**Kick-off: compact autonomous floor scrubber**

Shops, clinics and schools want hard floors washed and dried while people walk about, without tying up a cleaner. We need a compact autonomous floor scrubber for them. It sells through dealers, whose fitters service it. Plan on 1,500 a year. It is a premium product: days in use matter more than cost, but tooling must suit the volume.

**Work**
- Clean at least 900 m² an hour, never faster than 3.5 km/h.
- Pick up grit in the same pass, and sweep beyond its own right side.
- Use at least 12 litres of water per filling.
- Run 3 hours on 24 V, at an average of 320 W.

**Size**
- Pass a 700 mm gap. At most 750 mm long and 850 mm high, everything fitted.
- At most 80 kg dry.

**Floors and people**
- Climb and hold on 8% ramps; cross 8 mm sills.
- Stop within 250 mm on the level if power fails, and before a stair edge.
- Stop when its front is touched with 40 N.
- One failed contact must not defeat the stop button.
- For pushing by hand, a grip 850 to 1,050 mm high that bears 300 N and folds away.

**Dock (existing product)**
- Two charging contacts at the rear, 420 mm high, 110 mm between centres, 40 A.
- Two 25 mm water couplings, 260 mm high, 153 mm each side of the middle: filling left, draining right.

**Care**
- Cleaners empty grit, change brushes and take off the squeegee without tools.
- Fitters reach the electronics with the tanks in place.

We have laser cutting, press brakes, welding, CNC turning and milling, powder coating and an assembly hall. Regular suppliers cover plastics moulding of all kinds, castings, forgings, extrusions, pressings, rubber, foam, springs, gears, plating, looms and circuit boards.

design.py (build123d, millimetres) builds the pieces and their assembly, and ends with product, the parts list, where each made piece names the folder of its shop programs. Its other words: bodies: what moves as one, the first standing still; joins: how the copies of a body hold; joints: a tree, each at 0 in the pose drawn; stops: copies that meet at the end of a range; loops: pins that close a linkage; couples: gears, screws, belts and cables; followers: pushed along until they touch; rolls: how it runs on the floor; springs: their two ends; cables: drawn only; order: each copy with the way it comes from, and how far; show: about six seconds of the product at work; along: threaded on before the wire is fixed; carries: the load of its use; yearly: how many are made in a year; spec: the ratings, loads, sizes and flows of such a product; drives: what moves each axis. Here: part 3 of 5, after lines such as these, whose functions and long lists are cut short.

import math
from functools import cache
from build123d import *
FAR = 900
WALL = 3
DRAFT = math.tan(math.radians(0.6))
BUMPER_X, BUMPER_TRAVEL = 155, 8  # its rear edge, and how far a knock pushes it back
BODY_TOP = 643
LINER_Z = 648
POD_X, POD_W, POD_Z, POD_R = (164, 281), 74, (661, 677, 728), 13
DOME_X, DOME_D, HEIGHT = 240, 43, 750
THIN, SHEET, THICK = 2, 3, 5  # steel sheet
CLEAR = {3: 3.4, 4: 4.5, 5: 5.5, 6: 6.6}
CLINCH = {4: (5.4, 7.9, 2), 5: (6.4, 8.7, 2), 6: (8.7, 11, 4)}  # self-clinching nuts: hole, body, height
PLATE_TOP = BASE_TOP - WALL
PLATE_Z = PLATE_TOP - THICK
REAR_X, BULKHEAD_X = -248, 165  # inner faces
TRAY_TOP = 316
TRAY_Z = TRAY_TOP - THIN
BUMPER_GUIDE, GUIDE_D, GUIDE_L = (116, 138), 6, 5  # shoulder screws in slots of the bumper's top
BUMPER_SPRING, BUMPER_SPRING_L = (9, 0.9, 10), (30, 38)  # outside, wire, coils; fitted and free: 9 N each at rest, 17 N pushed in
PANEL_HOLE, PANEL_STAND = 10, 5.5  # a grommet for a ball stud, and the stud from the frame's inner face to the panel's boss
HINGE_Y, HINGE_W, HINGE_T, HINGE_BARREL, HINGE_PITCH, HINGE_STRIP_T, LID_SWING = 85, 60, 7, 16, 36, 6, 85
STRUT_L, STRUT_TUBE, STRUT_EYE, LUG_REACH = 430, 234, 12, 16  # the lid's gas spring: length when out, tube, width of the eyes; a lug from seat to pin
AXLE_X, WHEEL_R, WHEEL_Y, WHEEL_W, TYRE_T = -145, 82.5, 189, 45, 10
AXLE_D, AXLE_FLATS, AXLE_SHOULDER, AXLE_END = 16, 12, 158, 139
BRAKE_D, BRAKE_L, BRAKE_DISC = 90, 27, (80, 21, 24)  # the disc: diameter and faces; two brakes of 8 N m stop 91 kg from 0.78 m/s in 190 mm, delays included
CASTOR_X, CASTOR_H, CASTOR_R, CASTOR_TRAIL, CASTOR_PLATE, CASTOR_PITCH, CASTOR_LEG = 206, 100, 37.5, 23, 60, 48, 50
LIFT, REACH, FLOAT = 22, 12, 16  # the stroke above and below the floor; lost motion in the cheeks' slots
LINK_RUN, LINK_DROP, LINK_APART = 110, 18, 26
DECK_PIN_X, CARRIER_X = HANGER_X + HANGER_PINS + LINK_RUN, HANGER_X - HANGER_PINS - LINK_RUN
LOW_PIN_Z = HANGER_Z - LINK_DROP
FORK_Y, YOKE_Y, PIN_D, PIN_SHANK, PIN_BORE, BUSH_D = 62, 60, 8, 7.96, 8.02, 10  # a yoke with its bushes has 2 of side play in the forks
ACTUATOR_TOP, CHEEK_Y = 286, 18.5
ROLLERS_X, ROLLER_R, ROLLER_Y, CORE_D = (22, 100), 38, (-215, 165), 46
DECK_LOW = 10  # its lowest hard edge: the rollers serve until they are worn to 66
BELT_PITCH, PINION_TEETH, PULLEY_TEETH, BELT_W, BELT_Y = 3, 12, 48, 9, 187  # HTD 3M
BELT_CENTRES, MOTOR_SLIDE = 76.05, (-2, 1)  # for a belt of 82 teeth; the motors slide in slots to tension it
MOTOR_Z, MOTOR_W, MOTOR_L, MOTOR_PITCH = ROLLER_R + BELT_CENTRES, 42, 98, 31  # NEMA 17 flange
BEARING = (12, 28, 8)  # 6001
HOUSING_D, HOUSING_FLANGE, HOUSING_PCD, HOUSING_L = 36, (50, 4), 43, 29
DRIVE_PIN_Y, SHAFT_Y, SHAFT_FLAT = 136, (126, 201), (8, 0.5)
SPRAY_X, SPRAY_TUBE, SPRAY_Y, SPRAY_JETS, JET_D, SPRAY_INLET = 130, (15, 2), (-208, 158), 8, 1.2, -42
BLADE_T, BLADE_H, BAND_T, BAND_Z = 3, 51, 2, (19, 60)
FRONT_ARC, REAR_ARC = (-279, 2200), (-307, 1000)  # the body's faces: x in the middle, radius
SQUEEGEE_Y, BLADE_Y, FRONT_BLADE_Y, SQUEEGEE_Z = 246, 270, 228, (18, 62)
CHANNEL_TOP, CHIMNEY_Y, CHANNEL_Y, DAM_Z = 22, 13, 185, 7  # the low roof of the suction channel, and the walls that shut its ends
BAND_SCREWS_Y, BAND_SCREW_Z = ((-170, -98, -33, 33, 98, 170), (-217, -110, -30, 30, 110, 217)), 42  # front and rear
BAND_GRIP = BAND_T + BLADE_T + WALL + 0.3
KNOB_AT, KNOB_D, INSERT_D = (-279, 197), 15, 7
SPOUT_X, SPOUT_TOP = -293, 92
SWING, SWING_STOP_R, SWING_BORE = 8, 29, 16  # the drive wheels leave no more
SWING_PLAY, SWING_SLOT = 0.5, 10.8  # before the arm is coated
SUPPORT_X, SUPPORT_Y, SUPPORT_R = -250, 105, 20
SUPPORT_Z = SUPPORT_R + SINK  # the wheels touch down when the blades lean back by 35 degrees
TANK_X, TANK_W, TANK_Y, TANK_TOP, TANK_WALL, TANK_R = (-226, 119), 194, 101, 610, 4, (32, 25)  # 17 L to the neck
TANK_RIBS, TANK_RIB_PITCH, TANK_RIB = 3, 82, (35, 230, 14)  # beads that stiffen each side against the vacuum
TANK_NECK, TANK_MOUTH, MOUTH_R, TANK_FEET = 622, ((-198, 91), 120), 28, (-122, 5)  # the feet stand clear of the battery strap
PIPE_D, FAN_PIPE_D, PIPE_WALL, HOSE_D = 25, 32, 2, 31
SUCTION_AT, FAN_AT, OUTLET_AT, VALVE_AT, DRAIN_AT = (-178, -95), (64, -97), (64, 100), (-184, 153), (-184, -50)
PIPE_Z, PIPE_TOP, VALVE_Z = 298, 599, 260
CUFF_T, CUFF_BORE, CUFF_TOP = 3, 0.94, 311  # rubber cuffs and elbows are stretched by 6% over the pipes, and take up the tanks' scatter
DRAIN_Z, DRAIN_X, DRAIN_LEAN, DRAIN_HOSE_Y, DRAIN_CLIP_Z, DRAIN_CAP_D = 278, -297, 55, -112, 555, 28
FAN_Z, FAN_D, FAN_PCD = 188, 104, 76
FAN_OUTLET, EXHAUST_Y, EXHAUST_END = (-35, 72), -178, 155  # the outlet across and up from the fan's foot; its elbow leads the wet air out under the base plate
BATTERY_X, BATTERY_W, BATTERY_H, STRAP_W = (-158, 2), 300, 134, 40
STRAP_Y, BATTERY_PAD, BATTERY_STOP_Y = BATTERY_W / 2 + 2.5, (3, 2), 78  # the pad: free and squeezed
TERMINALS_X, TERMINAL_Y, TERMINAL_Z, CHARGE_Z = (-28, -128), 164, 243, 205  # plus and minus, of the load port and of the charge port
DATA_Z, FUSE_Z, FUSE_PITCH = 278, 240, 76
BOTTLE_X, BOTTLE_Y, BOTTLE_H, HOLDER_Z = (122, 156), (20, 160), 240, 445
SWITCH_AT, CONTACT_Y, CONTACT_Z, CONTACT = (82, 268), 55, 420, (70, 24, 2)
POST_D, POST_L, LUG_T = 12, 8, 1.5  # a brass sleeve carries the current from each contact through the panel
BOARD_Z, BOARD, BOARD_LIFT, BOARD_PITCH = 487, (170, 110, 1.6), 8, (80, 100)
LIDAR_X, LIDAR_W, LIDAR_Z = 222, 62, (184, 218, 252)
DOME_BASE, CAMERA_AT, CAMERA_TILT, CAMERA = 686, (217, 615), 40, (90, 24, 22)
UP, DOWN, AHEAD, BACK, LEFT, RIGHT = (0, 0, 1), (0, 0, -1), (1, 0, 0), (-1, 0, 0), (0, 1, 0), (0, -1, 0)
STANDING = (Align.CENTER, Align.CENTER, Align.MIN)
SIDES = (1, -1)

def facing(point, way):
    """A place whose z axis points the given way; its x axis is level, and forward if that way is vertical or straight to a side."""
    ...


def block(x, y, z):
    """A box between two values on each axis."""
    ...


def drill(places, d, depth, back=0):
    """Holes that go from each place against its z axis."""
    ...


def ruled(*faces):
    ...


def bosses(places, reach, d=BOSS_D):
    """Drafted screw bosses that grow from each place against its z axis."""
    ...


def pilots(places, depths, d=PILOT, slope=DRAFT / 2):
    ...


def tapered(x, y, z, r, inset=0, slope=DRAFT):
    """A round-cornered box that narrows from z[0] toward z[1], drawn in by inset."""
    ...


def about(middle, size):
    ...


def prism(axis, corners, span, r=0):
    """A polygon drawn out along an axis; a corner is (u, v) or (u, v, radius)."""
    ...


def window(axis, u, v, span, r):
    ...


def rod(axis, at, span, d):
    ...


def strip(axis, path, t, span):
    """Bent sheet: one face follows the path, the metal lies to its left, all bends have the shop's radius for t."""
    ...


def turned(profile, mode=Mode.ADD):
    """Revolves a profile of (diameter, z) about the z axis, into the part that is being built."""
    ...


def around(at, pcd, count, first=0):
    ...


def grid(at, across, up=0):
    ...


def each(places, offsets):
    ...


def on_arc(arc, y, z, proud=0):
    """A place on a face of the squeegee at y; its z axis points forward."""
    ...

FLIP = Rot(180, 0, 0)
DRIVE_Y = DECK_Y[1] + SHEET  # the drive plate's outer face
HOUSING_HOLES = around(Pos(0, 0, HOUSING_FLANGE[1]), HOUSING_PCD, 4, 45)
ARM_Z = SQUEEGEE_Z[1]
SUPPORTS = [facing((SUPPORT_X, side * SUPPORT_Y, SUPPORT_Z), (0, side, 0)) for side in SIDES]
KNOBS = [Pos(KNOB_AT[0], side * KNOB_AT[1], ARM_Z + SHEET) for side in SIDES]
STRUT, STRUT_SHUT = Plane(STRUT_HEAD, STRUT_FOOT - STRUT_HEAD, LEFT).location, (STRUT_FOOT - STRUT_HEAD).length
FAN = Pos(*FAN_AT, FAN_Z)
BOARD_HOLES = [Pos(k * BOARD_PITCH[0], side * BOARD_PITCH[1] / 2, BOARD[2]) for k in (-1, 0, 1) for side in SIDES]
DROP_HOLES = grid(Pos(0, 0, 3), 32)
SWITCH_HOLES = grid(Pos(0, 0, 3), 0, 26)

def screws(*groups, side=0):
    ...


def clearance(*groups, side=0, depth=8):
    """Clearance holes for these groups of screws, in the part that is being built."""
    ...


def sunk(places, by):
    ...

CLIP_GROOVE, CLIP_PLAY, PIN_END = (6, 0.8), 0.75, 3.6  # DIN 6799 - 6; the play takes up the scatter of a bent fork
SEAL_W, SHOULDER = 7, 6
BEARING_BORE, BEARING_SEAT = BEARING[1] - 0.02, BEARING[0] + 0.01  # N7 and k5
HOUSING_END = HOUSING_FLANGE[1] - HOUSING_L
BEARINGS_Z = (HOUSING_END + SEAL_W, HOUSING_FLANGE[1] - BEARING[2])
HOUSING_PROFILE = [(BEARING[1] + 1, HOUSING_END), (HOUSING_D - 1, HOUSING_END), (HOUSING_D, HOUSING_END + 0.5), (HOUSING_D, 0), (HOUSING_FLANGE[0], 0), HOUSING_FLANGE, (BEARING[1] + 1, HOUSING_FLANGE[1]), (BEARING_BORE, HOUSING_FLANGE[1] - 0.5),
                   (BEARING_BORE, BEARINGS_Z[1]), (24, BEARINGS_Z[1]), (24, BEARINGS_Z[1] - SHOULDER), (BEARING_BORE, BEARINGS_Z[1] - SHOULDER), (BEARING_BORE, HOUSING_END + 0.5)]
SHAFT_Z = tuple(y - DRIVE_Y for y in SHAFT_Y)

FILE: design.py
PULLEY_Z = BELT_Y - DRIVE_Y
SHAFT_PROFILE = [(0, SHAFT_Z[0]), (10, SHAFT_Z[0]), (BEARING_SEAT, SHAFT_Z[0] + 2), (BEARING_SEAT, BEARINGS_Z[1] - SHOULDER), (15, BEARINGS_Z[1] - SHOULDER), (15, BEARINGS_Z[1]),
                 (BEARING_SEAT, BEARINGS_Z[1]), (BEARING_SEAT, PULLEY_Z - 6.5), (10, PULLEY_Z - 6.5), (10, SHAFT_Z[1] - 0.5), (9, SHAFT_Z[1]), (0, SHAFT_Z[1])]
FLAT_X = SHAFT_PROFILE[9][0] / 2 - SHAFT_FLAT[1]
CROSS_PIN = facing((0, 0, DRIVE_PIN_Y - DRIVE_Y), AHEAD) * Pos(0, 0, 12)
STUB_PROFILE = [(0, 10), (6, 10), (6, 0), (16, 0), (16, 7), (BEARING_SEAT, 7), (BEARING_SEAT, 14.5), (11, 15), (0, 15)]
IDLER_PROFILE = [(BEARING[1] + 1, 3), (42, 3), (42, 5), (34, 5), (34, 18), (32, 19), (24, 19), (24, 15), (BEARING_BORE, 15), (BEARING_BORE, 3.5)]


def make_bearing_housing():
    with BuildPart() as housing:
        turned(HOUSING_PROFILE)
        drill(HOUSING_HOLES, CLEAR[3], HOUSING_FLANGE[1])
    return housing.part


def make_drive_shaft():
    with BuildPart() as shaft:
        turned(SHAFT_PROFILE)
        drill([CROSS_PIN], 3.97, 24)
        add(block((FLAT_X, FAR), (-FAR, FAR), (SHAFT_Z[1] - SHAFT_FLAT[0], FAR)), mode=Mode.SUBTRACT)  # for the pulley's set screw
    return shaft.part


def make_idler_stub():
    with BuildPart() as stub:
        turned(STUB_PROFILE)
    return stub.part


def make_idler_hub():
    with BuildPart() as hub:
        turned(IDLER_PROFILE)
    return hub.part


COVER_T, COVER_DEPTH = 2.5, 32


def belt_cover_body(inset, back=0):
    r = ROLLER_R - DECK_LOW
    x, z = (ROLLERS_X[0] - r, ROLLERS_X[1] + r), (DECK_LOW, MOTOR_Z + 25)
    level = lambda y, less: prism("y", [(x[0] + less, z[0] + less, r - less), (x[1] - less, z[0] + less, r - less), (x[1] - less, z[1] - less, 12 - less), (x[0] + less, z[1] - less, 12 - less)], (y, y + 1)).faces().sort_by(Axis.Y)[0]
    return ruled(level(DRIVE_Y - back, inset - back * DRAFT), level(DRIVE_Y + COVER_DEPTH - inset, inset + COVER_DEPTH * DRAFT))


def cover_wells(grow=0):
    """Wells down to the plate, for the cover's screws."""
    return [Solid.make_cone(5.5 + grow, 6.2 + grow, COVER_DEPTH - (grow > 0), Plane(at).offset(-grow)) for at in screws("belt cover")]


def make_belt_cover():
    with BuildPart() as cover:
        add(belt_cover_body(0))
        add(belt_cover_body(COVER_T, 2), mode=Mode.SUBTRACT)
        add(cover_wells(COVER_T))
        add(cover_wells(), mode=Mode.SUBTRACT)
        clearance("belt cover")
    return cover.part


# ---------------------------------------------------------------- the squeegee
def arc_x(arc, y, proud=0):
    return arc[0] + arc[1] - math.sqrt((arc[1] + proud) ** 2 - y ** 2)


def crescent(z, inset):
    """The squeegee body's plan between its two faces."""
    y = SQUEEGEE_Y - inset
    front, rear = [[Vector(arc_x(arc, at, proud), at, z) for at in ends] for arc, proud, ends in ((FRONT_ARC, inset, (-y, 0, y)), (REAR_ARC, -inset, (y, 0, -y)))]
    return Face(Wire([Edge.make_three_point_arc(*front), Edge.make_line(front[2], rear[0]), Edge.make_three_point_arc(*rear), Edge.make_line(rear[2], front[0])]))


def squeegee_body(inset, low=SQUEEGEE_Z[0]):
    lean = lambda z: (z - SQUEEGEE_Z[0]) * DRAFT
    return ruled(crescent(low, inset + lean(low)), crescent(ARM_Z - inset, inset + lean(ARM_Z)))


def across_squeegee(y, t, z):
    """A drafted wall across the squeegee, t thick at its foot."""
    more = (z[1] - z[0]) * DRAFT
    return prism("x", [(y - t / 2, z[0]), (y + t / 2, z[0]), (y + t / 2 + more, z[1]), (y - t / 2 - more, z[1])], (-FAR, 0))


def beside_spout(inset, z):
    """The stretch on each side between the chimney under the spout and the end chamber."""
    return [across_squeegee(side * (CHIMNEY_Y + CHANNEL_Y) / 2, CHANNEL_Y - CHIMNEY_Y - 2 * inset, z) for side in SIDES]


def squeegee_troughs(grow=0):
    """Sunk from above, so that the channel under them is low and the air in it fast."""
    floor, top = CHANNEL_TOP + WALL - grow, ARM_Z + 1
    inset = lambda z: WALL + (2 * BAND_SCREW_Z - SQUEEGEE_Z[0] - z) * DRAFT - grow
    return [ruled(crescent(floor, inset(floor)), crescent(top, inset(top))) & stretch for stretch in beside_spout(WALL - grow, (floor, top))]


def squeegee_dam(y):
    """Shuts one end of the channel; its front edge leaves room for the front blade to lean back."""
    front, rear, low = arc_x(FRONT_ARC, y), arc_x(REAR_ARC, y), SQUEEGEE_Z[0]
    return across_squeegee(y, 2, (DAM_Z, ARM_Z)) & prism("y", [(rear + 0.8, DAM_Z), (rear + 6, DAM_Z), (front - 1, low), (front - 1.2, ARM_Z - 1), (rear + 1.2, ARM_Z - 1), (rear + 0.6, low)], (-FAR, FAR))


def make_squeegee_body(drilled=True):
    spout = lambda d, low, slope: Solid.make_cone(d / 2 + (SPOUT_TOP - low) * slope, d / 2, SPOUT_TOP - low, Plane((SPOUT_X, 0, low)))
    with BuildPart() as part:
        add(squeegee_body(0))
        add(squeegee_body(WALL, 0).cut(*beside_spout(0, (CHANNEL_TOP, ARM_Z))), mode=Mode.SUBTRACT)
        add(squeegee_troughs(), mode=Mode.SUBTRACT)
        add(spout(PIPE_D - 0.3, ARM_Z - 1, DRAFT))
        add(spout(19.6, ARM_Z - WALL - 1, DRAFT), mode=Mode.SUBTRACT)
        add([boss & squeegee_body(WALL / 2) for boss in bosses(each(sunk(KNOBS, SHEET + 14), [FLIP]), 14, 13)])  # for the knobs' inserts
        add([squeegee_dam(side * (FRONT_BLADE_Y - 1)) for side in SIDES])
        pilots(sunk(KNOBS, SHEET), [14] * len(KNOBS), INSERT_D - 0.2)
        if drilled:
            drill(sunk(KNOBS, SHEET), INSERT_D, 14)
            clearance("front band", "rear band", depth=BAND_GRIP + 0.5)
    return part.part


def curved_strip(arc, proud, t, half, z):
    """A strip that lies along one face of the squeegee, as far as y = half."""
    turn = math.degrees(math.asin(half / (arc[1] + proud)))
    section = Face(Wire.make_polygon([(-arc[1] - p, 0, h) for p, h in ((proud, z[0]), (proud + t, z[0]), (proud + t, z[1]), (proud, z[1]))]))
    return Solid.revolve(section.rotate(Axis.Z, -turn), 2 * turn, Axis.Z).moved(Pos(arc[0] + arc[1], 0, 0))


NOTCHES_Y, NOTCH = [40 * k for k in range(-5, 6)], (6, 7)  # let the water in

def make_front_blade():
    with BuildPart() as blade:
        add(curved_strip(FRONT_ARC, -BLADE_T, BLADE_T, FRONT_BLADE_Y, (0, BLADE_H)))
        add([block(about(0, NOTCH[0]), (-1, NOTCH[1]), (-8, 8)).moved(on_arc(FRONT_ARC, y, 0)) for y in NOTCHES_Y], mode=Mode.SUBTRACT)
        clearance("front band")
    return blade.part


def make_rear_blade():
    with BuildPart() as blade:
        add(curved_strip(REAR_ARC, 0, BLADE_T, BLADE_Y, (0, BLADE_H)))
        clearance("rear band")
    return blade.part


def make_front_band():
    with BuildPart() as strap:
        add(curved_strip(FRONT_ARC, -BLADE_T - BAND_T, BAND_T, FRONT_BLADE_Y, BAND_Z))
        clearance("front band")
    return strap.part


def make_rear_band():
    with BuildPart() as strap:
        add(curved_strip(REAR_ARC, BLADE_T, BAND_T, SQUEEGEE_Y, BAND_Z))
        clearance("rear band")
    return strap.part


def make_swing_arm():
    nose, tab = CARRIER_X + 42, about(SUPPORT_X, 24)
    half = [(nose, 22, 10), (tab[1], 70, 10), (tab[1], SUPPORT_Y - 12), (tab[0], SUPPORT_Y - 12), (tab[0] - 6, SUPPORT_Y - 12, 2), (tab[0] - 6, KNOB_AT[1] + 10, 6), (KNOB_AT[0] - 9, KNOB_AT[1] + 10, 6), (-301, 70, 30), (-301, 24, 6), (-273, 24, 6)]
    with BuildPart() as arm:
        add(prism("z", half + [(c[0], -c[1], *c[2:]) for c in half[::-1]], (ARM_Z, ARM_Z + SHEET)))
        add(strip("x", [(SUPPORT_Y, SUPPORT_Z - 11), (SUPPORT_Y, ARM_Z + SHEET), (-SUPPORT_Y, ARM_Z + SHEET), (-SUPPORT_Y, SUPPORT_Z - 11)], SHEET, tab))
        drill([Pos(CARRIER_X, 0, ARM_Z + SHEET)], SWING_BORE, SHEET)
        drill(KNOBS, CLEAR[6], SHEET)
        drill(SUPPORTS, 6.1, SHEET)
        with BuildSketch(Plane((CARRIER_X, 0, ARM_Z))):  # the stop screw's head runs in this slot
            with BuildLine() as run:
                turn = SWING - math.degrees((SWING_SLOT - 10.2) / 2 / SWING_STOP_R)
                CenterArc((0, 0), SWING_STOP_R, -turn, 2 * turn)
            SlotArc(run.wire(), SWING_SLOT)
        extrude(amount=SHEET, mode=Mode.SUBTRACT)
    return arm.part


SWING_PIN_PROFILE = [(0, -4.5), (37, -4.5), (38, -4), (38, -SWING_PLAY), (SWING_BORE - 0.06, -SWING_PLAY), (SWING_BORE - 0.06, 4), (10, 4), (10, 20), (8, 21), (0, 21)]
KNOB_PROFILE = [(0, -12), (4.6, -12), (6, -11.3), (6, 0), (12, 0), (12, 2), (KNOB_D, 5), (KNOB_D, 14), (KNOB_D - 6, 17), (0, 17)]
SUPPORT_PROFILE = [(8.1, 0.1), (2 * SUPPORT_R - 4, 0.1), (2 * SUPPORT_R, 2.1), (2 * SUPPORT_R, 9.9), (2 * SUPPORT_R - 4, 11.9), (8.1, 11.9)]


def make_swing_pin():
    with BuildPart() as pin:
        turned(SWING_PIN_PROFILE)
    return pin.part


def make_squeegee_knob():
    with BuildPart() as knob:
        turned(KNOB_PROFILE)
    return knob.part


def make_support_wheel():
    with BuildPart() as wheel:
        turned(SUPPORT_PROFILE)
    return wheel.part


# ---------------------------------------------------------------- tanks and pipes
TANK_BEADS = [facing((sum(TANK_X) / 2 + (k - (TANK_RIBS - 1) / 2) * TANK_RIB_PITCH, side * TANK_W / 2, (TRAY_TOP + TANK_TOP) / 2), (0, side, 0)) for side in SIDES for k in range(TANK_RIBS)]


def tank_bead(grow, lean=25):
    """The hollow of one bead, below z = 0."""
    (wide, long, deep), more = TANK_RIB, 2 * grow / math.cos(math.radians(lean))
    with BuildPart() as bead:
        with BuildSketch():
            SlotOverall(long + more, wide + more, rotation=90)
        extrude(amount=deep + grow, dir=DOWN, taper=lean)
        fillet(bead.edges().group_by(Axis.Z)[0], 4 + grow)
    return bead.part


def tank_body(inset):
    """Both tanks come from one mould; its middle lies on y = 0."""
    (x0, x1), (mouth, wide) = TANK_X, TANK_MOUTH
    with BuildPart() as tank:
        add(window("z", (x0 + inset, x1 - inset), about(0, TANK_W - 2 * inset), (TRAY_TOP + inset, TANK_TOP - inset), TANK_R[0] - inset))
        fillet(tank.edges().filter_by(Plane.XY), TANK_R[1] - inset)
        add(tapered((mouth[0] - 12, mouth[1] + 12), about(0, wide + 26), (TANK_TOP - 14, TANK_NECK - inset), 40, inset, 0.05))
        fillet(tank.edges().group_by(Axis.Z)[-1], 6.5 - inset)
        for x in TANK_FEET:  # nest in the tray
            add(Solid.make_cone(21.5 - 0.5 * inset, 28.5 - 0.5 * inset, 10, Plane((x, 0, TRAY_TOP - 5 + inset), LEFT, UP)))
        if inset:  # the wall lies evenly round the roots of feet and neck
            fillet(tank.edges().filter_by(lambda e: e.is_closed and abs(e.arc_center.Z - TRAY_TOP - inset) < 0.01), inset)
            fillet(tank.edges().filter_by(lambda e: TANK_TOP - 14 < e.center().Z < TANK_TOP and e.is_interior), inset)
        with Locations(TANK_BEADS):
            add(tank_bead(inset), mode=Mode.SUBTRACT)
        fillet([edge for face in tank.faces().filter_by(Plane.XZ) for wire in face.inner_wires() for edge in wire.edges()], 7 - inset)
    return tank.part


def tank_mouth(z, grow=0):
    (x0, x1), wide = TANK_MOUTH
    return window("z", (x0 - grow, x1 + grow), about(0, wide + 2 * grow), z, MOUTH_R + grow)


TANK_PORTS = {1: [(*OUTLET_AT, PIPE_D), (*VALVE_AT, PIPE_D)], -1: [(*SUCTION_AT, PIPE_D), (*FAN_AT, FAN_PIPE_D), (VALVE_AT[0], -VALVE_AT[1], PIPE_D), (*DRAIN_AT, PIPE_D)]}


def tank(side):
    with BuildPart() as part:
        add(tank_body(0))
        add([tank_body(TANK_WALL), tank_mouth((TANK_TOP - 10, FAR))], mode=Mode.SUBTRACT)
        for x, y, d in TANK_PORTS[side]:
            drill([Pos(x, y - side * TANK_Y, TRAY_TOP + TANK_WALL + 2)], d, TANK_WALL + 3)
    return part.part


def make_solution_tank():
    return tank(1)


def make_recovery_tank():
    return tank(-1)


def pipe(d, length):
    with BuildPart() as part:
        Cylinder(d / 2, length, align=STANDING)
        Hole(d / 2 - PIPE_WALL)
    return part.part


STUB_L, RISER_L = TRAY_TOP + TANK_WALL - PIPE_Z, PIPE_TOP - PIPE_Z


def make_tank_spigot():
    return pipe(PIPE_D, STUB_L)


def make_suction_pipe():
    return pipe(PIPE_D, RISER_L)


def make_fan_pipe():
    return pipe(FAN_PIPE_D, RISER_L)


GASKET_T, GASKET_W = 4, 4.5  # drawn free; the working vacuum of 4 kPa squeezes it by 30%
COVER_RIDGE, VENT_D = ((-110, 10), 26, 18), 5  # the shut lid keeps the covers in by their ridges
COVER_Z = TANK_NECK + GASKET_T
COVER_VENT = Pos(COVER_RIDGE[0][0] + 20, 0, COVER_Z + COVER_T + COVER_RIDGE[2])


def cover_ridge(grow=0):
    """A hollow ridge to lift the cover by."""
    x, wide, high = COVER_RIDGE
    return tapered(x, about(0, wide), (COVER_Z + (1 if grow >= 0 else -1), COVER_Z + COVER_T + high + grow), 8, -grow, 0.1)


def make_tank_cover():
    (x0, x1), wide = TANK_MOUTH
    with BuildPart() as cover:
        add(tank_mouth((COVER_Z, COVER_Z + COVER_T), GASKET_W + 4.5))
        add(tapered((x0, x1), about(0, wide), (COVER_Z, COVER_Z - 11), MOUTH_R, 0.4))
        add(tapered((x0, x1), about(0, wide), (COVER_Z, COVER_Z - 12), MOUTH_R, 2.4, -DRAFT), mode=Mode.SUBTRACT)
        add(cover_ridge())
        add(cover_ridge(-COVER_T), mode=Mode.SUBTRACT)
    return cover.part


def make_vented_cover():
    """The solution tank breathes through it."""
    with BuildPart() as cover:
        add(make_tank_cover())
        drill([COVER_VENT], VENT_D, COVER_T + 1)
    return cover.part


def make_tank_gasket():
    with BuildPart() as gasket:
        add(tank_mouth((TANK_NECK, COVER_Z), GASKET_W))
        add(tank_mouth((TANK_NECK, COVER_Z)), mode=Mode.SUBTRACT)
    return gasket.part


def make_charging_contact():
    with BuildPart() as contact:
        with BuildSketch():
            RectangleRounded(*CONTACT[:2], 4)
        extrude(amount=CONTACT[2])
        drill(grid(Pos(0, 0, CONTACT[2]), 50), CLEAR[4], CONTACT[2])
        drill([Pos(0, 0, CONTACT[2])], 6, CONTACT[2])
    return contact.part


def make_bumper_spring():
    outside, wire, _ = BUMPER_SPRING
    return ring(outside - 2 * wire, outside, BUMPER_SPRING_L[0])


def make_control_board():
    with BuildPart() as board:
        Box(*BOARD, align=STANDING)
        drill(BOARD_HOLES, 3.2, BOARD[2])
    return board.part


# ---------------------------------------------------------------- bought: standard parts
def key_socket(top, across, depth):
    with BuildSketch(Plane.XY.offset(top)) as hexagon:
        RegularPolygon(across / 2, 6, major_radius=False)
    extrude(hexagon.sketch, amount=-depth, mode=Mode.SUBTRACT)


def headed(d, length, head, high, key, point=0):
    with BuildPart() as screw:
        tip = [(0, -length), (d * 0.2, -length), (d, point - length)] if point else [(0, -length), (d * 0.76, -length), (d, 0.12 * d - length)]
        turned(tip + [(d, 0), (head, 0), (head, high * 0.25), (head * 0.8, high * 0.7), (head * 0.5, high), (0, high)])
        key_socket(high, key, high * 0.6)
    return screw.part


def make_screw_m3():
    return headed(3, 8, 5.7, 1.65, 2)


def make_screw_m4():
    return headed(4, 8, 7.6, 2.2, 2.5)


def make_screw_m4_long():
    return headed(4, 12, 7.6, 2.2, 2.5)


def make_screw_m5():
    return headed(5, 8, 9.5, 2.75, 3)


def make_screw_m5_long():
    return headed(5, 10, 9.5, 2.75, 3)


def make_screw_m6():
    return headed(6, 10, 10.5, 3.3, 4)


def make_screw_st():
    return headed(4.2, 13, 8, 3.4, 2.5, 3.4)


def make_screw_st_short():
    return headed(3.5, 9.5, 6.6, 2.9, 2, 2.8)


def make_screw_sunk():
    with BuildPart() as screw:
        turned([(0, -16), (4.8, -16), (6, -15.4), (6, -3.72), (13.44, 0), (0, 0)])
        key_socket(0, 4, 2.5)
    return screw.part


def make_thumb_screw():
    with BuildPart() as screw:
        turned([(0, -10), (4, -10), (5, -9.5), (5, 0), (10, 0), (10, 7.5), (20, 7.5), (20, 11), (19, 11.5), (0, 11.5)])
    return screw.part


def make_set_screw():
    with BuildPart() as screw:
        turned([(0, -6), (3.1, -6), (4, -5.5), (4, 0), (0, 0)])
        key_socket(0, 2, 2.3)
    return screw.part


def cap_screw(d, length, head, key):
    with BuildPart() as screw:
        turned([(0, -length), (d - 1.2, -length), (d, 0.6 - length), (d, 0), (head, 0), (head, 0.9 * d), (0.9 * head, d), (0, d)])
        key_socket(d, key, 0.55 * d)
    return screw.part


def make_shoulder_screw():
    with BuildPart() as screw:
        turned([(0, -11), (6, -11), (6, 0), (7.98, 0), (7.98, 12), (13, 12), (13, 17.5), (0, 17.5)])
        key_socket(17.5, 4, 3.3)
    return screw.part


DISC_H = 1.05  # as set; 1.25 free


def make_disc_spring():
    with BuildPart() as disc:
        turned([(16, 0), (16, 0.9), (8.2, DISC_H), (8.2, DISC_H - 0.9)])
    return disc.part


def ring(bore, outside, high):
    with BuildPart() as part:
        Cylinder(outside / 2, high, align=STANDING)
        Hole(bore / 2)
    return part.part


def nut(d, across, high):
    with BuildPart() as part:
        with BuildSketch():
            RegularPolygon(across / 2, 6, major_radius=False)
            Circle(d / 2, mode=Mode.SUBTRACT)
        extrude(amount=high)
    return part.part


def lock_nut(d, across, high, overall):
    with BuildPart() as part:
        add(nut(d, across, high))
        turned([(d, high), (0.94 * across, high), (0.8 * across, overall), (d, overall)])
    return part.part


def dowel(d, length):
    with BuildPart() as pin:
        turned([(0, 0), (d - 0.8, 0), (d, 0.6), (d, length - 0.6), (d - 0.8, length), (0, length)])
    return pin.part


def make_bearing_inner():
    return ring(BEARING[0], 17.1, BEARING[2])


def make_bearing_outer():
    return ring(17.2, *BEARING[1:])


def make_shaft_seal():
    with BuildPart() as seal:
        turned([(BEARING[1], 0), (BEARING[1], SEAL_W), (25, SEAL_W), (25, 1.5), (16, 1.5), (15, 5), (BEARING[0], 4.5), (14, 0)])
    return seal.part


def clinch_nut(d):
    hole, outside, high = CLINCH[d]
    with BuildPart() as part:
        turned([(d, -0.9), (hole, -0.9), (hole, 0), (outside, 0), (outside, high), (d, high)])
    return part.part


def clinch_stud(d, length):
    with BuildPart() as stud:
        turned([(0, 0), (d + 0.08, 0), (d + 0.08, 1.6), (d, 1.8), (d, length - 0.12 * d), (0.78 * d, length), (0, length)])
    return stud.part


def make_ball_stud():
    """Screwed into a panel's boss; its ball snaps through a grommet in the frame, whose inner face is z = 0."""
    seat = -PANEL_STAND
    with BuildPart() as stud:
        turned([(0, seat - 9), (1, seat - 9), (4.2, seat - 6), (4.2, seat), (10, seat), (10, -THIN - 2), (6, -THIN - 2), (6, 1), (7.6, 1.9), (7.6, 4.5), (4.6, 7.5), (0, 7.5)])
        key_socket(7.5, 3, 3)
    return stud.part


def make_bumper_guide():
    with BuildPart() as screw:
        turned([(0, -9.5), (5, -9.5), (5, 0), (GUIDE_D - 0.02, 0), (GUIDE_D - 0.02, GUIDE_L), (10, GUIDE_L), (10, GUIDE_L + 4.5), (0, GUIDE_L + 4.5)])
        key_socket(GUIDE_L + 4.5, 3, 2.5)
    return screw.part


LUG_MOUTH = (0, 22, 3.75)


def make_cable_lug():
    with BuildPart() as lug:
        add([window("z", (-6, 6), (-6.5, 12), (0, LUG_T), 3), rod("y", (0, LUG_MOUTH[2]), (9, LUG_MOUTH[1]), 7)])
        add([rod("z", (0, 0), (0, LUG_T), 6.4), rod("y", (0, LUG_MOUTH[2]), (13, LUG_MOUTH[1]), 4.5)], mode=Mode.SUBTRACT)
    return lug.part


def make_battery_pad():
    """Drawn free; the strap squeezes it by a third."""
    top = PLATE_TOP + BATTERY_H + BATTERY_PAD[1]
    with BuildPart() as pad:
        add(block(about(sum(BATTERY_X) / 2, STRAP_W), about(0, BATTERY_W - 20), (top - BATTERY_PAD[0], top)))
    return pad.part


def grommet(hole, bore, t):
    """Its groove takes a sheet from z = 0 down to -t."""
    lip = hole + (6 if t == THIN and hole > PANEL_HOLE else 3)
    with BuildPart() as part:
        turned([(bore, 1), (bore + 2, 2), (lip - 2, 2), (lip, 1), (lip, 0), (hole, 0), (hole, -t), (lip, -t), (lip, -t - 1), (lip - 2, -t - 2), (bore + 2, -t - 2), (bore, -t - 1)])
    return part.part


def make_stop_nut():
    return nut(22, 27, 4)


def make_lid_foot():
    with BuildPart() as foot:
        turned([(0, 0), (12, 0), (10, BODY_TOP - LINER_Z), (0, BODY_TOP - LINER_Z)])
    return foot.part


def make_magnet():
    with BuildPart() as magnet:
        Cylinder(5, 3, align=STANDING)
    return magnet.part


def make_e_clip():
    with BuildPart() as clip:
        add(ring(CLIP_GROOVE[0], 12, 0.7))
        add(block((0, 9), about(0, 5.3), (0, 1)), mode=Mode.SUBTRACT)
    return clip.part


def make_link_bush():
    with BuildPart() as bush:
        turned([(PIN_BORE, -4), (BUSH_D, -4), (BUSH_D, 0), (15, 0), (15, 1), (PIN_BORE, 1)])
    return bush.part


def make_insert():
    with BuildPart() as insert:
        turned([(6, -10), (INSERT_D, -10), (INSERT_D, 0), (6, 0)])
    return insert.part


def make_tube_plug():
    size, wall = SPRAY_TUBE
    with BuildPart() as plug:
        add([window("z", about(0, size), about(0, size), (0, 3), 3), window("z", about(0, size - 2 * wall + 0.08), about(0, size - 2 * wall + 0.08), (-8, 0), 1)])
    return plug.part


def make_hose_barb():
    with BuildPart() as barb:
        turned([(2.5, -2), (4.95, -2), (4.95, 0), (8, 0), (8, 4), (6, 4), (6, 10), (6.8, 10), (5.5, 14), (2.5, 14)])
    return barb.part


def hinge_leaf(way, low, high):
    """A leaf that lies toward way along y; its barrel reaches from low to high along the pin."""
    axis = (0, HINGE_BARREL / 2)
    with BuildPart() as leaf:
        add(window("z", about(0, HINGE_W), (way * (HINGE_BARREL / 2 + 0.3), way * HINGE_W / 2), (0, HINGE_T), 3))
        add([block((low, high), (0, way * 12), (0, HINGE_T)), rod("x", axis, (low, high), HINGE_BARREL)])
        if way > 0:  # the pin
            add(rod("x", axis, (1 - HINGE_W / 2, high), 8))
        else:
            add(rod("x", axis, (low, high), 8.04), mode=Mode.SUBTRACT)
        with Locations(grid(Pos(0, way * HINGE_PITCH / 2, HINGE_T), HINGE_PITCH)):
            CounterSinkHole(3.2, 6.72, counter_sink_angle=90)
    return leaf.part


def make_hinge_fixed():
    return hinge_leaf(-1, -HINGE_W / 2, 7)


def make_hinge_moving():
    return hinge_leaf(1, 7.2, HINGE_W / 2)


STRUT_NECK = 16
STRUT_GUIDE = STRUT_NECK + STRUT_TUBE - 12  # the piston meets it at the end of its stroke


def strut_eye(x, way):
    add([rod("z", (x, 0), about(0, STRUT_EYE - 0.2), 16), rod("x", (0, 0), (x, x + way * STRUT_NECK), 10)])
    add(rod("z", (x, 0), about(0, STRUT_EYE), 8.1), mode=Mode.SUBTRACT)


def make_gas_spring_tube():
    with BuildPart() as tube:
        add(rod("x", (0, 0), (STRUT_NECK, STRUT_NECK + STRUT_TUBE), 15))
        add([rod("x", (0, 0), (STRUT_NECK + 6, STRUT_GUIDE), 12.1), rod("x", (0, 0), (STRUT_GUIDE, FAR), 6.1)], mode=Mode.SUBTRACT)
        strut_eye(0, 1)
    return tube.part


def make_gas_spring_rod():
    piston = STRUT_GUIDE - (STRUT_L - STRUT_SHUT)
    with BuildPart() as part:
        add([rod("x", (0, 0), (piston - 8, piston), 12), rod("x", (0, 0), (piston, STRUT_SHUT - STRUT_NECK), 6)])
        strut_eye(STRUT_SHUT, -1)
    return part.part


# ---------------------------------------------------------------- bought: wheels and drives
HUB_Z = (WHEEL_Y - AXLE_SHOULDER, WHEEL_Y - AXLE_SHOULDER + WHEEL_W)


def make_hub_stator():
    """Hollow axle with flats, two bearings and the wound stator."""
    (z0, z1), end = HUB_Z, AXLE_END - AXLE_SHOULDER
    with BuildPart() as stator:
        turned([(7.5, end), (AXLE_D, end), (AXLE_D, 0), (22, 0), (22, z0 + 3.2), (40, z0 + 3.2), (40, z0 + 11), (24, z0 + 11), (24, z0 + 18), (92, z0 + 18), (92, z0 + 11), (128, z0 + 11), (128, z1 - 11), (92, z1 - 11), (92, z1 - 22),
                (24, z1 - 22), (24, z1 - 11), (40, z1 - 11), (40, z1 - 4.2), (0, z1 - 4.2), (0, z0 + 20), (7.5, z0 + 20)])
        add([block((side * AXLE_FLATS / 2, side * 20), (-20, 20), (end, 0)) for side in SIDES], mode=Mode.SUBTRACT)
    return stator.part


def make_hub_rotor():
    (z0, z1), rim = HUB_Z, 2 * (WHEEL_R - TYRE_T)
    with BuildPart() as rotor:
        turned([(22.2, z0), (rim, z0), (rim, z1), (rim - 14, z1), (rim - 20, z1 - 2), (56, z1 - 2), (50, z1), (0, z1), (0, z1 - 4), (40.1, z1 - 4), (40.1, z1 - 10), (48, z1 - 10), (48, z1 - 6), (129, z1 - 6),
                (129, z0 + 4), (48, z0 + 4), (48, z0 + 10), (40.1, z0 + 10), (40.1, z0 + 3), (22.2, z0 + 3)])
    return rotor.part


def make_wheel_brake():
    """Magnet, springs and armature, keyed on the axle; without current they clamp the disc. The lever frees it for pushing."""
    disc, low, high = BRAKE_DISC
    with BuildPart() as brake:
        turned([(22, 0), (BRAKE_D - 2, 0), (BRAKE_D, 1), (BRAKE_D, BRAKE_L), (34, BRAKE_L), (34, high + 0.3), (disc + 2, high + 0.3), (disc + 2, low - 0.3), (22, low - 0.3)])
        add(window("z", (-BRAKE_D / 2 - 26, 2 - BRAKE_D / 2), about(0, 12), (14, 17), 3))
    return brake.part


def make_brake_disc():
    disc, low, high = BRAKE_DISC
    with BuildPart() as part:
        turned([(22.6, low), (disc, low), (disc, high), (32, high), (32, HUB_Z[0]), (22.6, HUB_Z[0])])
    return part.part


def make_tyre():
    with BuildPart() as tyre:
        with Locations((0, 0, HUB_Z[0])):
            add(ring(2 * (WHEEL_R - TYRE_T), 2 * WHEEL_R, WHEEL_W))
        fillet(tyre.edges().filter_by(GeomType.CIRCLE).sort_by(SortBy.RADIUS)[-2:], 5)
    return tyre.part


CASTOR_AXLE = (-CASTOR_TRAIL, CASTOR_R - CASTOR_H)


def make_castor_plate():
    with BuildPart() as plate:
        add(window("z", about(0, CASTOR_PLATE), about(0, CASTOR_PLATE), (-2, 0), 5))
        turned([(0, -2), (30, -2), (37, -5.6), (8, -5.6), (8, -12.2), (12, -12.2), (8, -14), (0, -14)])
        drill(grid(Pos(), CASTOR_PITCH, CASTOR_PITCH), 6.2, 2)
    return plate.part


def make_castor_fork():
    x, z = CASTOR_AXLE
    with BuildPart() as part:
        add(strip("x", [(17, z - 8), (17, -10), (-17, -10), (-17, z - 8)], 2, (-40, 20)))
        add(prism("y", [(-20, -10), (20, -10), (20, -18), (x + 5, z - 8, 6), (x - 10, z - 8, 6)], (-20, 20)), mode=Mode.INTERSECT)
        add([rod("z", (0, 0), (-10, -5.8), 40), rod("y", CASTOR_AXLE, (-20.5, 20.5), 6)])
        drill([Pos()], 8.2, 14)
    return part.part


def make_castor_wheel():
    with BuildPart() as wheel:
        add(rod("y", CASTOR_AXLE, (-12.5, 12.5), 2 * CASTOR_R))
        fillet(wheel.edges().filter_by(GeomType.CIRCLE), 6)
        add(rod("y", CASTOR_AXLE, (-14.8, 14.8), 14))
        add(rod("y", CASTOR_AXLE, (-15, 15), 6.2), mode=Mode.SUBTRACT)
    return wheel.part


def make_broom_motor():
    with BuildPart() as motor:
        turned([(8.1, -2.5), (22, -2.5), (22, 0), (36, 0), (36, 33), (35, 33), (35, 88), (31, 90), (0, 90), (0, 20), (8.1, 20)])
        drill(around(FLIP, 28, 4, 45), 3, 7)
    return motor.part


def make_broom_shaft():
    with BuildPart() as shaft:
        turned([(0, -20), (8, -20), (8, 19.9), (0, 19.9)])
        add(block((3, 5), (-5, 5), (-20, -5)), mode=Mode.SUBTRACT)
    return shaft.part


def make_roller_motor():
    with BuildPart() as motor:
        add([window("z", about(0, MOTOR_W), about(0, MOTOR_W), (-MOTOR_L, 0), 5), rod("z", (0, 0), (0, 2), 22)])
        add([rod("z", (0, 0), (-12, 3), 5.1), rod("z", (0, 0), (-MOTOR_L + 12, -12), 21)], mode=Mode.SUBTRACT)
        drill(grid(Pos(), MOTOR_PITCH, MOTOR_PITCH), 3, 7)
    return motor.part


def make_roller_rotor():
    with BuildPart() as rotor:
        turned([(0, -MOTOR_L + 12.1), (20, -MOTOR_L + 12.1), (20, -12.1), (5, -12.1), (5, 24), (0, 24)])
        add(block((2, 3), (-3, 3), (3, 24)), mode=Mode.SUBTRACT)
    return rotor.part


def pitch_r(teeth):
    return teeth * BELT_PITCH / math.tau


def pulley(teeth, bore, hub, way):
    """A flanged HTD 3M pulley about the belt's middle plane; its hub points the given way."""
    tip = pitch_r(teeth) - 0.38
    with BuildPart() as part:
        Cylinder(tip, 10.6)
        with PolarLocations(tip - 0.3, teeth):
            Cylinder(0.9, 10.6, mode=Mode.SUBTRACT)
        add([rod("z", (0, 0), (side * 5.3, side * 6.5), 2 * tip + 3.5) for side in SIDES] + [rod("z", (0, 0), (way * 6.5, way * hub[1]), hub[0])])
        Hole(bore / 2)
        drill([facing((0, 0, way * (6.5 + hub[1]) / 2), AHEAD) * FLIP], 4, 30)
    return part.part


PULLEY_HUB, PINION_HUB = (24, 13.5), (16, 13)
PULLEY_SCREW = facing((FLAT_X, 0, (6.5 + PULLEY_HUB[1]) / 2), AHEAD) * Pos(0, 0, 6)
PINION_SCREW = facing((2, 0, -(6.5 + PINION_HUB[1]) / 2), AHEAD) * Pos(0, 0, 6)
clocked = lambda places: [at * Rot(0, 0, turn) for at, turn in zip(places, (180, 0))]  # flats and set screws face outward
PULLEYS = clocked([facing((x, BELT_Y, ROLLER_R), LEFT) for x in ROLLERS_X])
PINIONS = [Pos(0, 0, BELT_CENTRES) * at for at in PULLEYS]
BELTS = [facing((x, BELT_Y, ROLLER_R), RIGHT) for x in ROLLERS_X]


def make_pulley():
    return pulley(PULLEY_TEETH, 10, PULLEY_HUB, 1)


def make_pinion():
    return pulley(PINION_TEETH, 5, PINION_HUB, -1)


def make_belt():
    """Drawn without its teeth."""
    big, small = pitch_r(PULLEY_TEETH), pitch_r(PINION_TEETH)
    lean = math.asin((big - small) / BELT_CENTRES)

    def loop(out):
        at = lambda r, y, side: Vector(side * (r + out) * math.cos(lean), y + (r + out) * math.sin(lean), -BELT_W / 2)
        low, high = [at(big, 0, side) for side in SIDES], [at(small, BELT_CENTRES, side) for side in SIDES]
        return Wire([Edge.make_three_point_arc(low[0], (0, -big - out, -BELT_W / 2), low[1]), Edge.make_line(low[1], high[1]), Edge.make_three_point_arc(high[1], (0, BELT_CENTRES + small + out, -BELT_W / 2), high[0]), Edge.make_line(high[0], low[0])])
    with BuildPart() as belt:
        extrude(Face(loop(0.8), [loop(-0.38)]), amount=BELT_W, dir=UP)
    return belt.part


TUFT_ROWS, TUFT_PITCH, TUFT_TWIST = 8, 19, 9


def make_roller():
    """Polypropylene core with nylon tufts in zigzag rows; a slotted socket at the drive end, a plain bore at the other."""
    y0, y1 = ROLLER_Y
    count = round((y1 - y0) / TUFT_PITCH)
    tuft = Solid.make_cone(3, 4.4, ROLLER_R - 0.3 - CORE_D / 2 + 1, Plane((CORE_D / 2 - 1, 0, 0), z_dir=AHEAD))
    with BuildPart() as roller:
        turned([(34.1, y0), (CORE_D, y0), (CORE_D, y1), (HOUSING_D + 2, y1), (HOUSING_D + 2, DRIVE_Y + HOUSING_END - 1.5), (12.1, DRIVE_Y + HOUSING_END - 1.5), (12.1, SHAFT_Y[0] - 0.3), (0, SHAFT_Y[0] - 0.3), (0, SHAFT_Y[0] - 6), (34.1, SHAFT_Y[0] - 6)])
        add(block(about(0, 26), about(0, 4.1), (DRIVE_PIN_Y - 4, y1)), mode=Mode.SUBTRACT)
        add([tuft.moved(Pos(0, 0, y0 + (k + 0.27 + 0.46 * (row % 2)) * TUFT_PITCH) * Rot(0, 0, 360 * (row + 0.5) / TUFT_ROWS + k % 2 * TUFT_TWIST)) for row in range(TUFT_ROWS) for k in range(count)])
    return roller.part


ACTUATOR_L = ACTUATOR_TOP - LOW_PIN_Z - LINK_APART


def make_actuator_case():
    """Tube, gearbox and motor, about the rod's eye when it is out."""
    top = ACTUATOR_L
    with BuildPart() as case:
        add([rod("z", (0, 0), (34, top - 30), 26), window("z", (-18, 53), (-18, 18), (top - 34, top - 10), 17), rod("z", (35, 0), (top - 102, top - 30), 32)])
        add(window("y", (-10, 10), (top - 25, top + 10), (-CHEEK_Y + 0.2, CHEEK_Y - 0.2), 9))
        add([rod("z", (0, 0), (0, top - 36), 16.1), rod("y", (0, top), (-30, 30), PIN_BORE)], mode=Mode.SUBTRACT)
    return case.part


def make_actuator_rod():
    with BuildPart() as part:
        add(rod("z", (0, 0), (-8, ACTUATOR_L - 36 - LIFT - 2), 16))
        add(rod("y", (0, 0), (-30, 30), PIN_BORE), mode=Mode.SUBTRACT)
    return part.part


# ---------------------------------------------------------------- bought: air and water
FAN_TOP = PIPE_Z - 2 - FAN_Z


def make_fan_case():
    """Bypass blower: foot, motor, scroll with a tangential outlet, inlet."""
    mouth = EXHAUST_Y - FAN_AT[1] + FAN_PIPE_D / 2 + CUFF_T + 1
    with BuildPart() as case:
        turned([(0, 0), (92, 0), (92, 7), (66, 7), (66, 55), (FAN_D, 55), (FAN_D, 89), (40, 94), (FAN_PIPE_D, 94), (FAN_PIPE_D, FAN_TOP), (0, FAN_TOP)])
        add(rod("y", FAN_OUTLET, (mouth, 0), FAN_PIPE_D))
        turned([(0, FAN_TOP), (28, FAN_TOP), (28, 88), (FAN_D - 4, 86.5), (FAN_D - 4, 57.5), (8.1, 57.5), (8.1, 52), (31, 52), (31, 12), (0, 12)], Mode.SUBTRACT)
        add(rod("y", FAN_OUTLET, (mouth, 0), FAN_PIPE_D - 4), mode=Mode.SUBTRACT)
        drill([FAN.inverse() * at * Pos(0, 0, PLATE_Z - FAN_Z) for at in screws("fan")], 4, 7)
    return case.part


def make_fan_rotor():
    with BuildPart() as rotor:
        turned([(0, 12.1), (30, 12.1), (30, 51.9), (8, 51.9), (8, 74), (0, 74)])
    return rotor.part


def make_impeller():
    with BuildPart() as impeller:
        turned([(8, 62), (92, 62), (92, 64), (18, 64), (11, 74), (8, 74)])
        add([block((14, 45), about(4, 1.2), (63, 80)).moved(at) for at in around(Pos(), 0, 9)])
    return impeller.part


def make_fan_mount():
    high = FAN_Z - PLATE_TOP
    with BuildPart() as mount:
        turned([(0, 8), (4, 8), (4, 0), (15, 0), (15, high), (4, high), (4, high + 6), (0, high + 6)])
    return mount.part


def cuff(d, length):
    """Its bore is drawn free; it is stretched over a pipe of d."""
    return ring(d * CUFF_BORE, d + 2 * CUFF_T, length)


def rubber_elbow(d, along_x, along_z):
    """Its legs leave the origin along x and z."""
    with BuildPart() as elbow:
        with BuildLine(Plane.XZ) as path:
            FilletPolyline((along_x, 0), (0, 0), (0, along_z), radius=d / 2 + CUFF_T + 1)
        with BuildSketch(Plane.YZ.offset(along_x)):
            Circle(d / 2 + CUFF_T)
            Circle(d * CUFF_BORE / 2, mode=Mode.SUBTRACT)
        sweep(path=path.wire())
    return elbow.part


DRAIN_ELBOW_END, DRAIN_TAIL = REAR_X - 28, (19, 36)  # the tail: diameter and reach


def make_hose_elbow():
    """Its stem, along x, sticks in the drain elbow; its tail, along z, takes the drain hose."""
    (d, reach), stem = DRAIN_TAIL, DRAIN_ELBOW_END - DRAIN_X + 18
    with BuildPart() as elbow:
        add([rod("x", (0, 0), (-12, stem), PIPE_D), rod("z", (0, 0), (0, reach), d)])
        add([rod("x", (0, 0), (-9, stem), PIPE_D - 5), rod("z", (0, 0), (0, reach), d - 3)], mode=Mode.SUBTRACT)
    return elbow.part


CAP_SEAT = Pos(0, 0, DRAIN_CAP_D / 2 + 3.5) * Rot(-90, 0, 0)


def make_drain_cap():
    """The drain hose's end cuff with its screw cap; it hangs above the full tank's level."""
    with BuildPart() as cap:
        turned([(PIPE_D, -18), (DRAIN_CAP_D, -18), (DRAIN_CAP_D, 22), (DRAIN_CAP_D + 4, 22), (DRAIN_CAP_D + 4, 38), (DRAIN_CAP_D, 40), (0, 40), (0, 37), (19, 37), (19, 0), (PIPE_D, 0)])
    return cap.part


def make_hose_clip():
    axis, wide = (0, CAP_SEAT.position.Z), about(0, 14)
    with BuildPart() as clip:
        add([rod("y", axis, wide, DRAIN_CAP_D + 1.4), block(about(0, 12), wide, (0, 8))])
        add([rod("y", axis, wide, DRAIN_CAP_D - 0.2), block(about(0, 10.4), wide, (0.8, 10)), block(about(0, 22), wide, (axis[1], FAR))], mode=Mode.SUBTRACT)
        drill([Pos(0, 0, 0.8)], CLEAR[4], 0.8)
    return clip.part


VALVE_NECK = 14


def make_dock_valve():
    """Angle valve: a stub for the cuff to the tank's spigot, a flange for the rear wall, and the dock's coupling."""
    wall, top = REAR_X - VALVE_AT[0], PIPE_Z - 8 - VALVE_Z
    with BuildPart() as valve:
        add([rod("z", (0, 0), (-17, VALVE_NECK), 34), rod("z", (0, 0), (0, top), PIPE_D), rod("x", (0, 0), (wall - 40, 0), PIPE_D), window("x", (-14, 14), (-29, 29), (wall, wall + 7), 8), block((-17, 17), (-16, 16), (-55, -17))])
        add([rod("z", (0, 0), (-11, top), 20), rod("x", (0, 0), (wall - 40, 0), 19)], mode=Mode.SUBTRACT)
        drill(grid(facing((wall, 0, 0), BACK), 0, 44), 4, 7)
    return valve.part


def barbs(spots, z):
    add([rod("z", at, (z - 1, z + 12), 6.5) for at in spots])
    add([rod("z", at, (z - 6, z + 12), 4) for at in spots], mode=Mode.SUBTRACT)


def footed(across, wide, t=3):
    """A flange on z = 0 with two M4 holes along x."""
    add(window("z", about(0, across + 12), about(0, wide), (0, t), 4))
    drill(grid(Pos(0, 0, t), across), CLEAR[4], t)


def make_strainer():
    """It sticks in the solution tank's outlet and lifts out through the tank's mouth; its mesh is left off"""
    stem = PIPE_D - 2 * PIPE_WALL - 0.2
    with BuildPart() as strainer:
        turned([(stem - 4, -14), (stem - 1, -14), (stem, -12), (stem, 0), (40, 0), (40, 44), (8, 46), (8, 64), (16, 68), (16, 72), (0, 72), (0, 43), (36, 42), (36, 2), (stem - 4, 2)])
        with PolarLocations(19, 8):
            add(block((-3, 3), about(0, 10), (3, 38)), mode=Mode.SUBTRACT)
    return strainer.part

def make_outlet_tee():
    """A soft reducer that is pushed over the solution tank's spigot; z points down from the tray."""
    top = TRAY_Z - CUFF_TOP
    with BuildPart() as tee:
        turned([(PIPE_D * CUFF_BORE, top), (PIPE_D + 2 * CUFF_T, top), (PIPE_D + 2 * CUFF_T, 42), (12, 56), (4, 56), (4, 52), (PIPE_D * CUFF_BORE, 40)])
        barbs([(0, 0)], 56)
        add(rod("y", (0, 36), (-23, -13), 4))  # the detergent joins here
        add(rod("y", (0, 36), (-23, 0), 2), mode=Mode.SUBTRACT)
    return tee.part


def make_pump():
    with BuildPart() as pump:
        footed(52, 30)
        add([rod("y", (0, 21), (-15, 40), 38), block((-20, 20), (-42, -15), (1, 41))])
        barbs([(-10, -30), (10, -30)], 41)
    return pump.part


def make_solenoid():
    with BuildPart() as valve:
        footed(48, 22)
        add([block((-18, 18), (-11, 11), (0, 22)), rod("z", (0, 0), (22, 50), 16)])
        barbs([(-13, 0), (13, 0)], 22)
    return valve.part


def make_doser():
    with BuildPart() as pump:
        footed(54, 30)
        add([rod("z", (0, 0), (0, 38), 28), rod("z", (0, 0), (38, 56), 36)])
        barbs([(-9, 0), (9, 0)], 56)
    return pump.part


def make_bottle():
    middle = (sum(BOTTLE_X) / 2, BOTTLE_Y[0] + 30)
    with BuildPart() as bottle:
        add([window("z", BOTTLE_X, BOTTLE_Y, (TRAY_TOP, TRAY_TOP + BOTTLE_H), 10), rod("z", middle, (TRAY_TOP, TRAY_TOP + BOTTLE_H + 20), 30)])
        add(window("z", (BOTTLE_X[0] + 1.2, BOTTLE_X[1] - 1.2), (BOTTLE_Y[0] + 1.2, BOTTLE_Y[1] - 1.2), (TRAY_TOP + 1.2, TRAY_TOP + BOTTLE_H - 1.2), 9), mode=Mode.SUBTRACT)
        add(rod("z", middle, (TRAY_TOP + 100, FAR), 5), mode=Mode.SUBTRACT)
    return bottle.part


def make_sieve():
    """A slotted basket that hangs on the end of the suction pipe."""
    x, y, z = (-16, 76), (-42, 42), (-62, -2)
    with BuildPart() as sieve:
        add(window("z", x, y, z, 14))
        add(window("z", (x[0] + 0.8, x[1] - 0.8), (y[0] + 0.8, y[1] - 0.8), (z[0] + 0.8, 0), 13.2), mode=Mode.SUBTRACT)
        add(rod("z", (0, 0), (z[0], 1), PIPE_D + 3))
        add([rod("z", (0, 0), (z[0], 0), PIPE_D + 0.3), rod("z", (0, 0), (0, 1), PIPE_D - 2 * PIPE_WALL)] + [block(about(at, 2), (-50, 50), (-56, -14)) for at in range(16, 62, 6)], mode=Mode.SUBTRACT)
    return sieve.part


FLOAT_X, FLOAT_D, FLOAT_FLOOR, FLOAT_SEAT = -48, 36, -72, 27
FLOAT_WINDOW, FLOAT_WINDOW_Z = 24, (FLOAT_FLOOR + 4, 0)  # four windows, open up to the seat, let the air in above the ball


def make_float_cage():
    """Sits on the fan's pipe; its inlet looks down, and the ball shuts it when the tank is full."""
    with BuildPart() as cage:
        add([window("z", (FLOAT_X - 21, 21), (-21, 21), (0, 24), 20), rod("z", (0, 0), (-16, 0), FAN_PIPE_D + 5), rod("z", (FLOAT_X, 0), (-74, 0), 41)])
        add([window("z", (FLOAT_X - 18, 18), (-18, 18), (2, 22), 17), rod("z", (0, 0), (-16, 0), FAN_PIPE_D), rod("z", (0, 0), (0, 3), 28), rod("z", (FLOAT_X, 0), (FLOAT_FLOOR, 0), FLOAT_D + 0.5), rod("z", (FLOAT_X, 0), (0, 3), FLOAT_SEAT)], mode=Mode.SUBTRACT)
        add([block(about(FLOAT_X, FLOAT_WINDOW), about(0, 50), FLOAT_WINDOW_Z), block(about(FLOAT_X, 50), about(0, FLOAT_WINDOW), FLOAT_WINDOW_Z)], mode=Mode.SUBTRACT)
    return cage.part


def make_float_ball():
    with BuildPart() as ball:
        Sphere(FLOAT_D / 2)
    return ball.part


# ---------------------------------------------------------------- bought: power, computing and sensors
def make_battery():
    with BuildPart() as battery:
        add(window("z", BATTERY_X, about(0, BATTERY_W), (PLATE_TOP, PLATE_TOP + BATTERY_H), 8))
        add(block((BATTERY_X[0] + 18, BATTERY_X[1] - 18), (-FAR, FAR), (PLATE_TOP, PLATE_TOP + 2)), mode=Mode.SUBTRACT)  # it stands on two runners
        add([rod("y", (x, z), (0, TERMINAL_Y), 14) for x in TERMINALS_X for z in (TERMINAL_Z, CHARGE_Z)])
        add(rod("y", (TERMINALS_X[0], DATA_Z), (0, TERMINAL_Y - 6), 10))  # the BMS's CAN socket
    return battery.part


def cased(size, holes, fins=0, sockets=()):
    """A box on a 3 mm flange with M4 holes; fins on its face; sockets as (x, y) on the face."""
    wide, high, deep = size
    with BuildPart() as unit:
        add(window("z", about(0, max(wide, holes[0] + 12)), about(0, max(high, holes[1] + 12)), (0, 3), 3))
        add(window("z", about(0, wide), about(0, high), (0, deep), 3))
        for k in range(fins):
            add(block(about((k - (fins - 1) / 2) * wide / (fins + 1), 4), about(0, high + 2), (deep - 6, deep)), mode=Mode.SUBTRACT)
        for x, y in sockets:
            add(block(about(x, 12), about(y, 8), (deep - 8, deep)), mode=Mode.SUBTRACT)
        drill(grid(Pos(0, 0, 3), *holes), CLEAR[4], 3)
    return unit.part


def make_computer():
    return cased((128, 100, 42), (142, 70), 13)


def make_contactor():
    return cased((40, 44, 44), (54, 0), sockets=[(-10, 10), (10, 10)])


def make_fuse():
    return cased((26, 62, 28), (0, FUSE_PITCH), sockets=[(0, -20), (0, 20)])


def make_converter():
    return cased((62, 44, 24), (76, 0), 6)


def make_roller_driver():
    return cased((52, 74, 24), (0, 88), 5)


def make_speaker():
    with BuildPart() as speaker:
        add(cased((30, 42, 34), (0, 54)))
        add(rod("x", (0, 17), (13, 16), 26), mode=Mode.SUBTRACT)
    return speaker.part


def make_main_switch():
    with BuildPart() as switch:
        add([window("z", (-20, 20), (-30, 30), (-34, 0), 6), rod("z", (0, 0), (0, 34), 22), block((-4, 4), (-10, 10), (34, 48))])
        drill(grid(Pos(), 0, 48), 4, 8)
    return switch.part


def make_level_sensor():
    with BuildPart() as sensor:
        add(window("z", (-9, 9), (-18, 18), (0, 22), 3))
        drill(grid(FLIP, 0, 24), 4, 8)
    return sensor.part


def make_drop_sensor():
    with BuildPart() as sensor:
        add([window("z", (-20, 20), (-8, 8), (0, 3), 3), block((-12, 12), (-8, 8), (0, 14))])
        drill(DROP_HOLES, CLEAR[3], 3)
        drill(grid(Pos(0, 0, 14), 10), 7, 1)
    return sensor.part


SWITCH_H, PLUNGER_FOOT = 19, 12


def make_bump_switch():
    with BuildPart() as switch:
        add([window("z", (-10, 10), (-17, 17), (0, 3), 2), block((-10, 10), (-9, 9), (0, SWITCH_H))])
        drill(SWITCH_HOLES, CLEAR[3], 3)
        drill([Pos(0, 0, SWITCH_H)], 6.1, SWITCH_H - PLUNGER_FOOT + BUMPER_TRAVEL + 1)
    return switch.part


def make_bump_plunger():
    """It follows the bumper's pad, and opens the switch after 2 mm."""
    with BuildPart() as plunger:
        turned([(0, PLUNGER_FOOT), (6, PLUNGER_FOOT), (6, BUMPER_SPRING_L[0] - 1.5), (3, BUMPER_SPRING_L[0]), (0, BUMPER_SPRING_L[0])])
    return plunger.part


def make_lower_lidar():
    head, base, top = LIDAR_Z
    with BuildPart() as lidar:
        add(window("z", about(LIDAR_X, LIDAR_W), about(0, LIDAR_W), (base, top), 6))
        with Locations((LIDAR_X, 0, head)):
            Cone(25, 28, base - head, align=STANDING)
        add(ring(50, 60, 3).moved(Pos(LIDAR_X, 0, base - 10)), mode=Mode.SUBTRACT)  # the window's rim
        add([window("z", (LIDAR_X, LIDAR_X + 28), about(side * 7, 3), (head + 2, base - 10), 1) for side in SIDES] + [rod("y", (LIDAR_X - 13, base - 13), (-LIDAR_W / 2 - 2, 0), 14)])
        drill(sunk(screws("lidar"), THIN), 3, 8)
    return lidar.part


def make_dome_lidar():
    top = POD_Z[2] - WALL - 1.5
    with BuildPart() as lidar:
        add([window("z", about(DOME_X, 62), about(0, 62), (DOME_BASE, top), 8), rod("z", (DOME_X, 0), (top, HEIGHT - DOME_D / 2), DOME_D)])
        with Locations((DOME_X, 0, HEIGHT - DOME_D / 2)):
            Sphere(DOME_D / 2)
        drill(sunk(screws("dome"), THIN), 3, 8)
    return lidar.part


def make_depth_camera():
    with BuildPart() as camera:
        add(window("z", about(0, CAMERA[0]), about(0, CAMERA[1]), (0, CAMERA[2]), 10))
        drill([Pos(x, 0, CAMERA[2]) for x in (-28, -10, 10, 28)], 9, 1)
        drill(grid(FLIP, 45), 3, 8)
    return camera.part
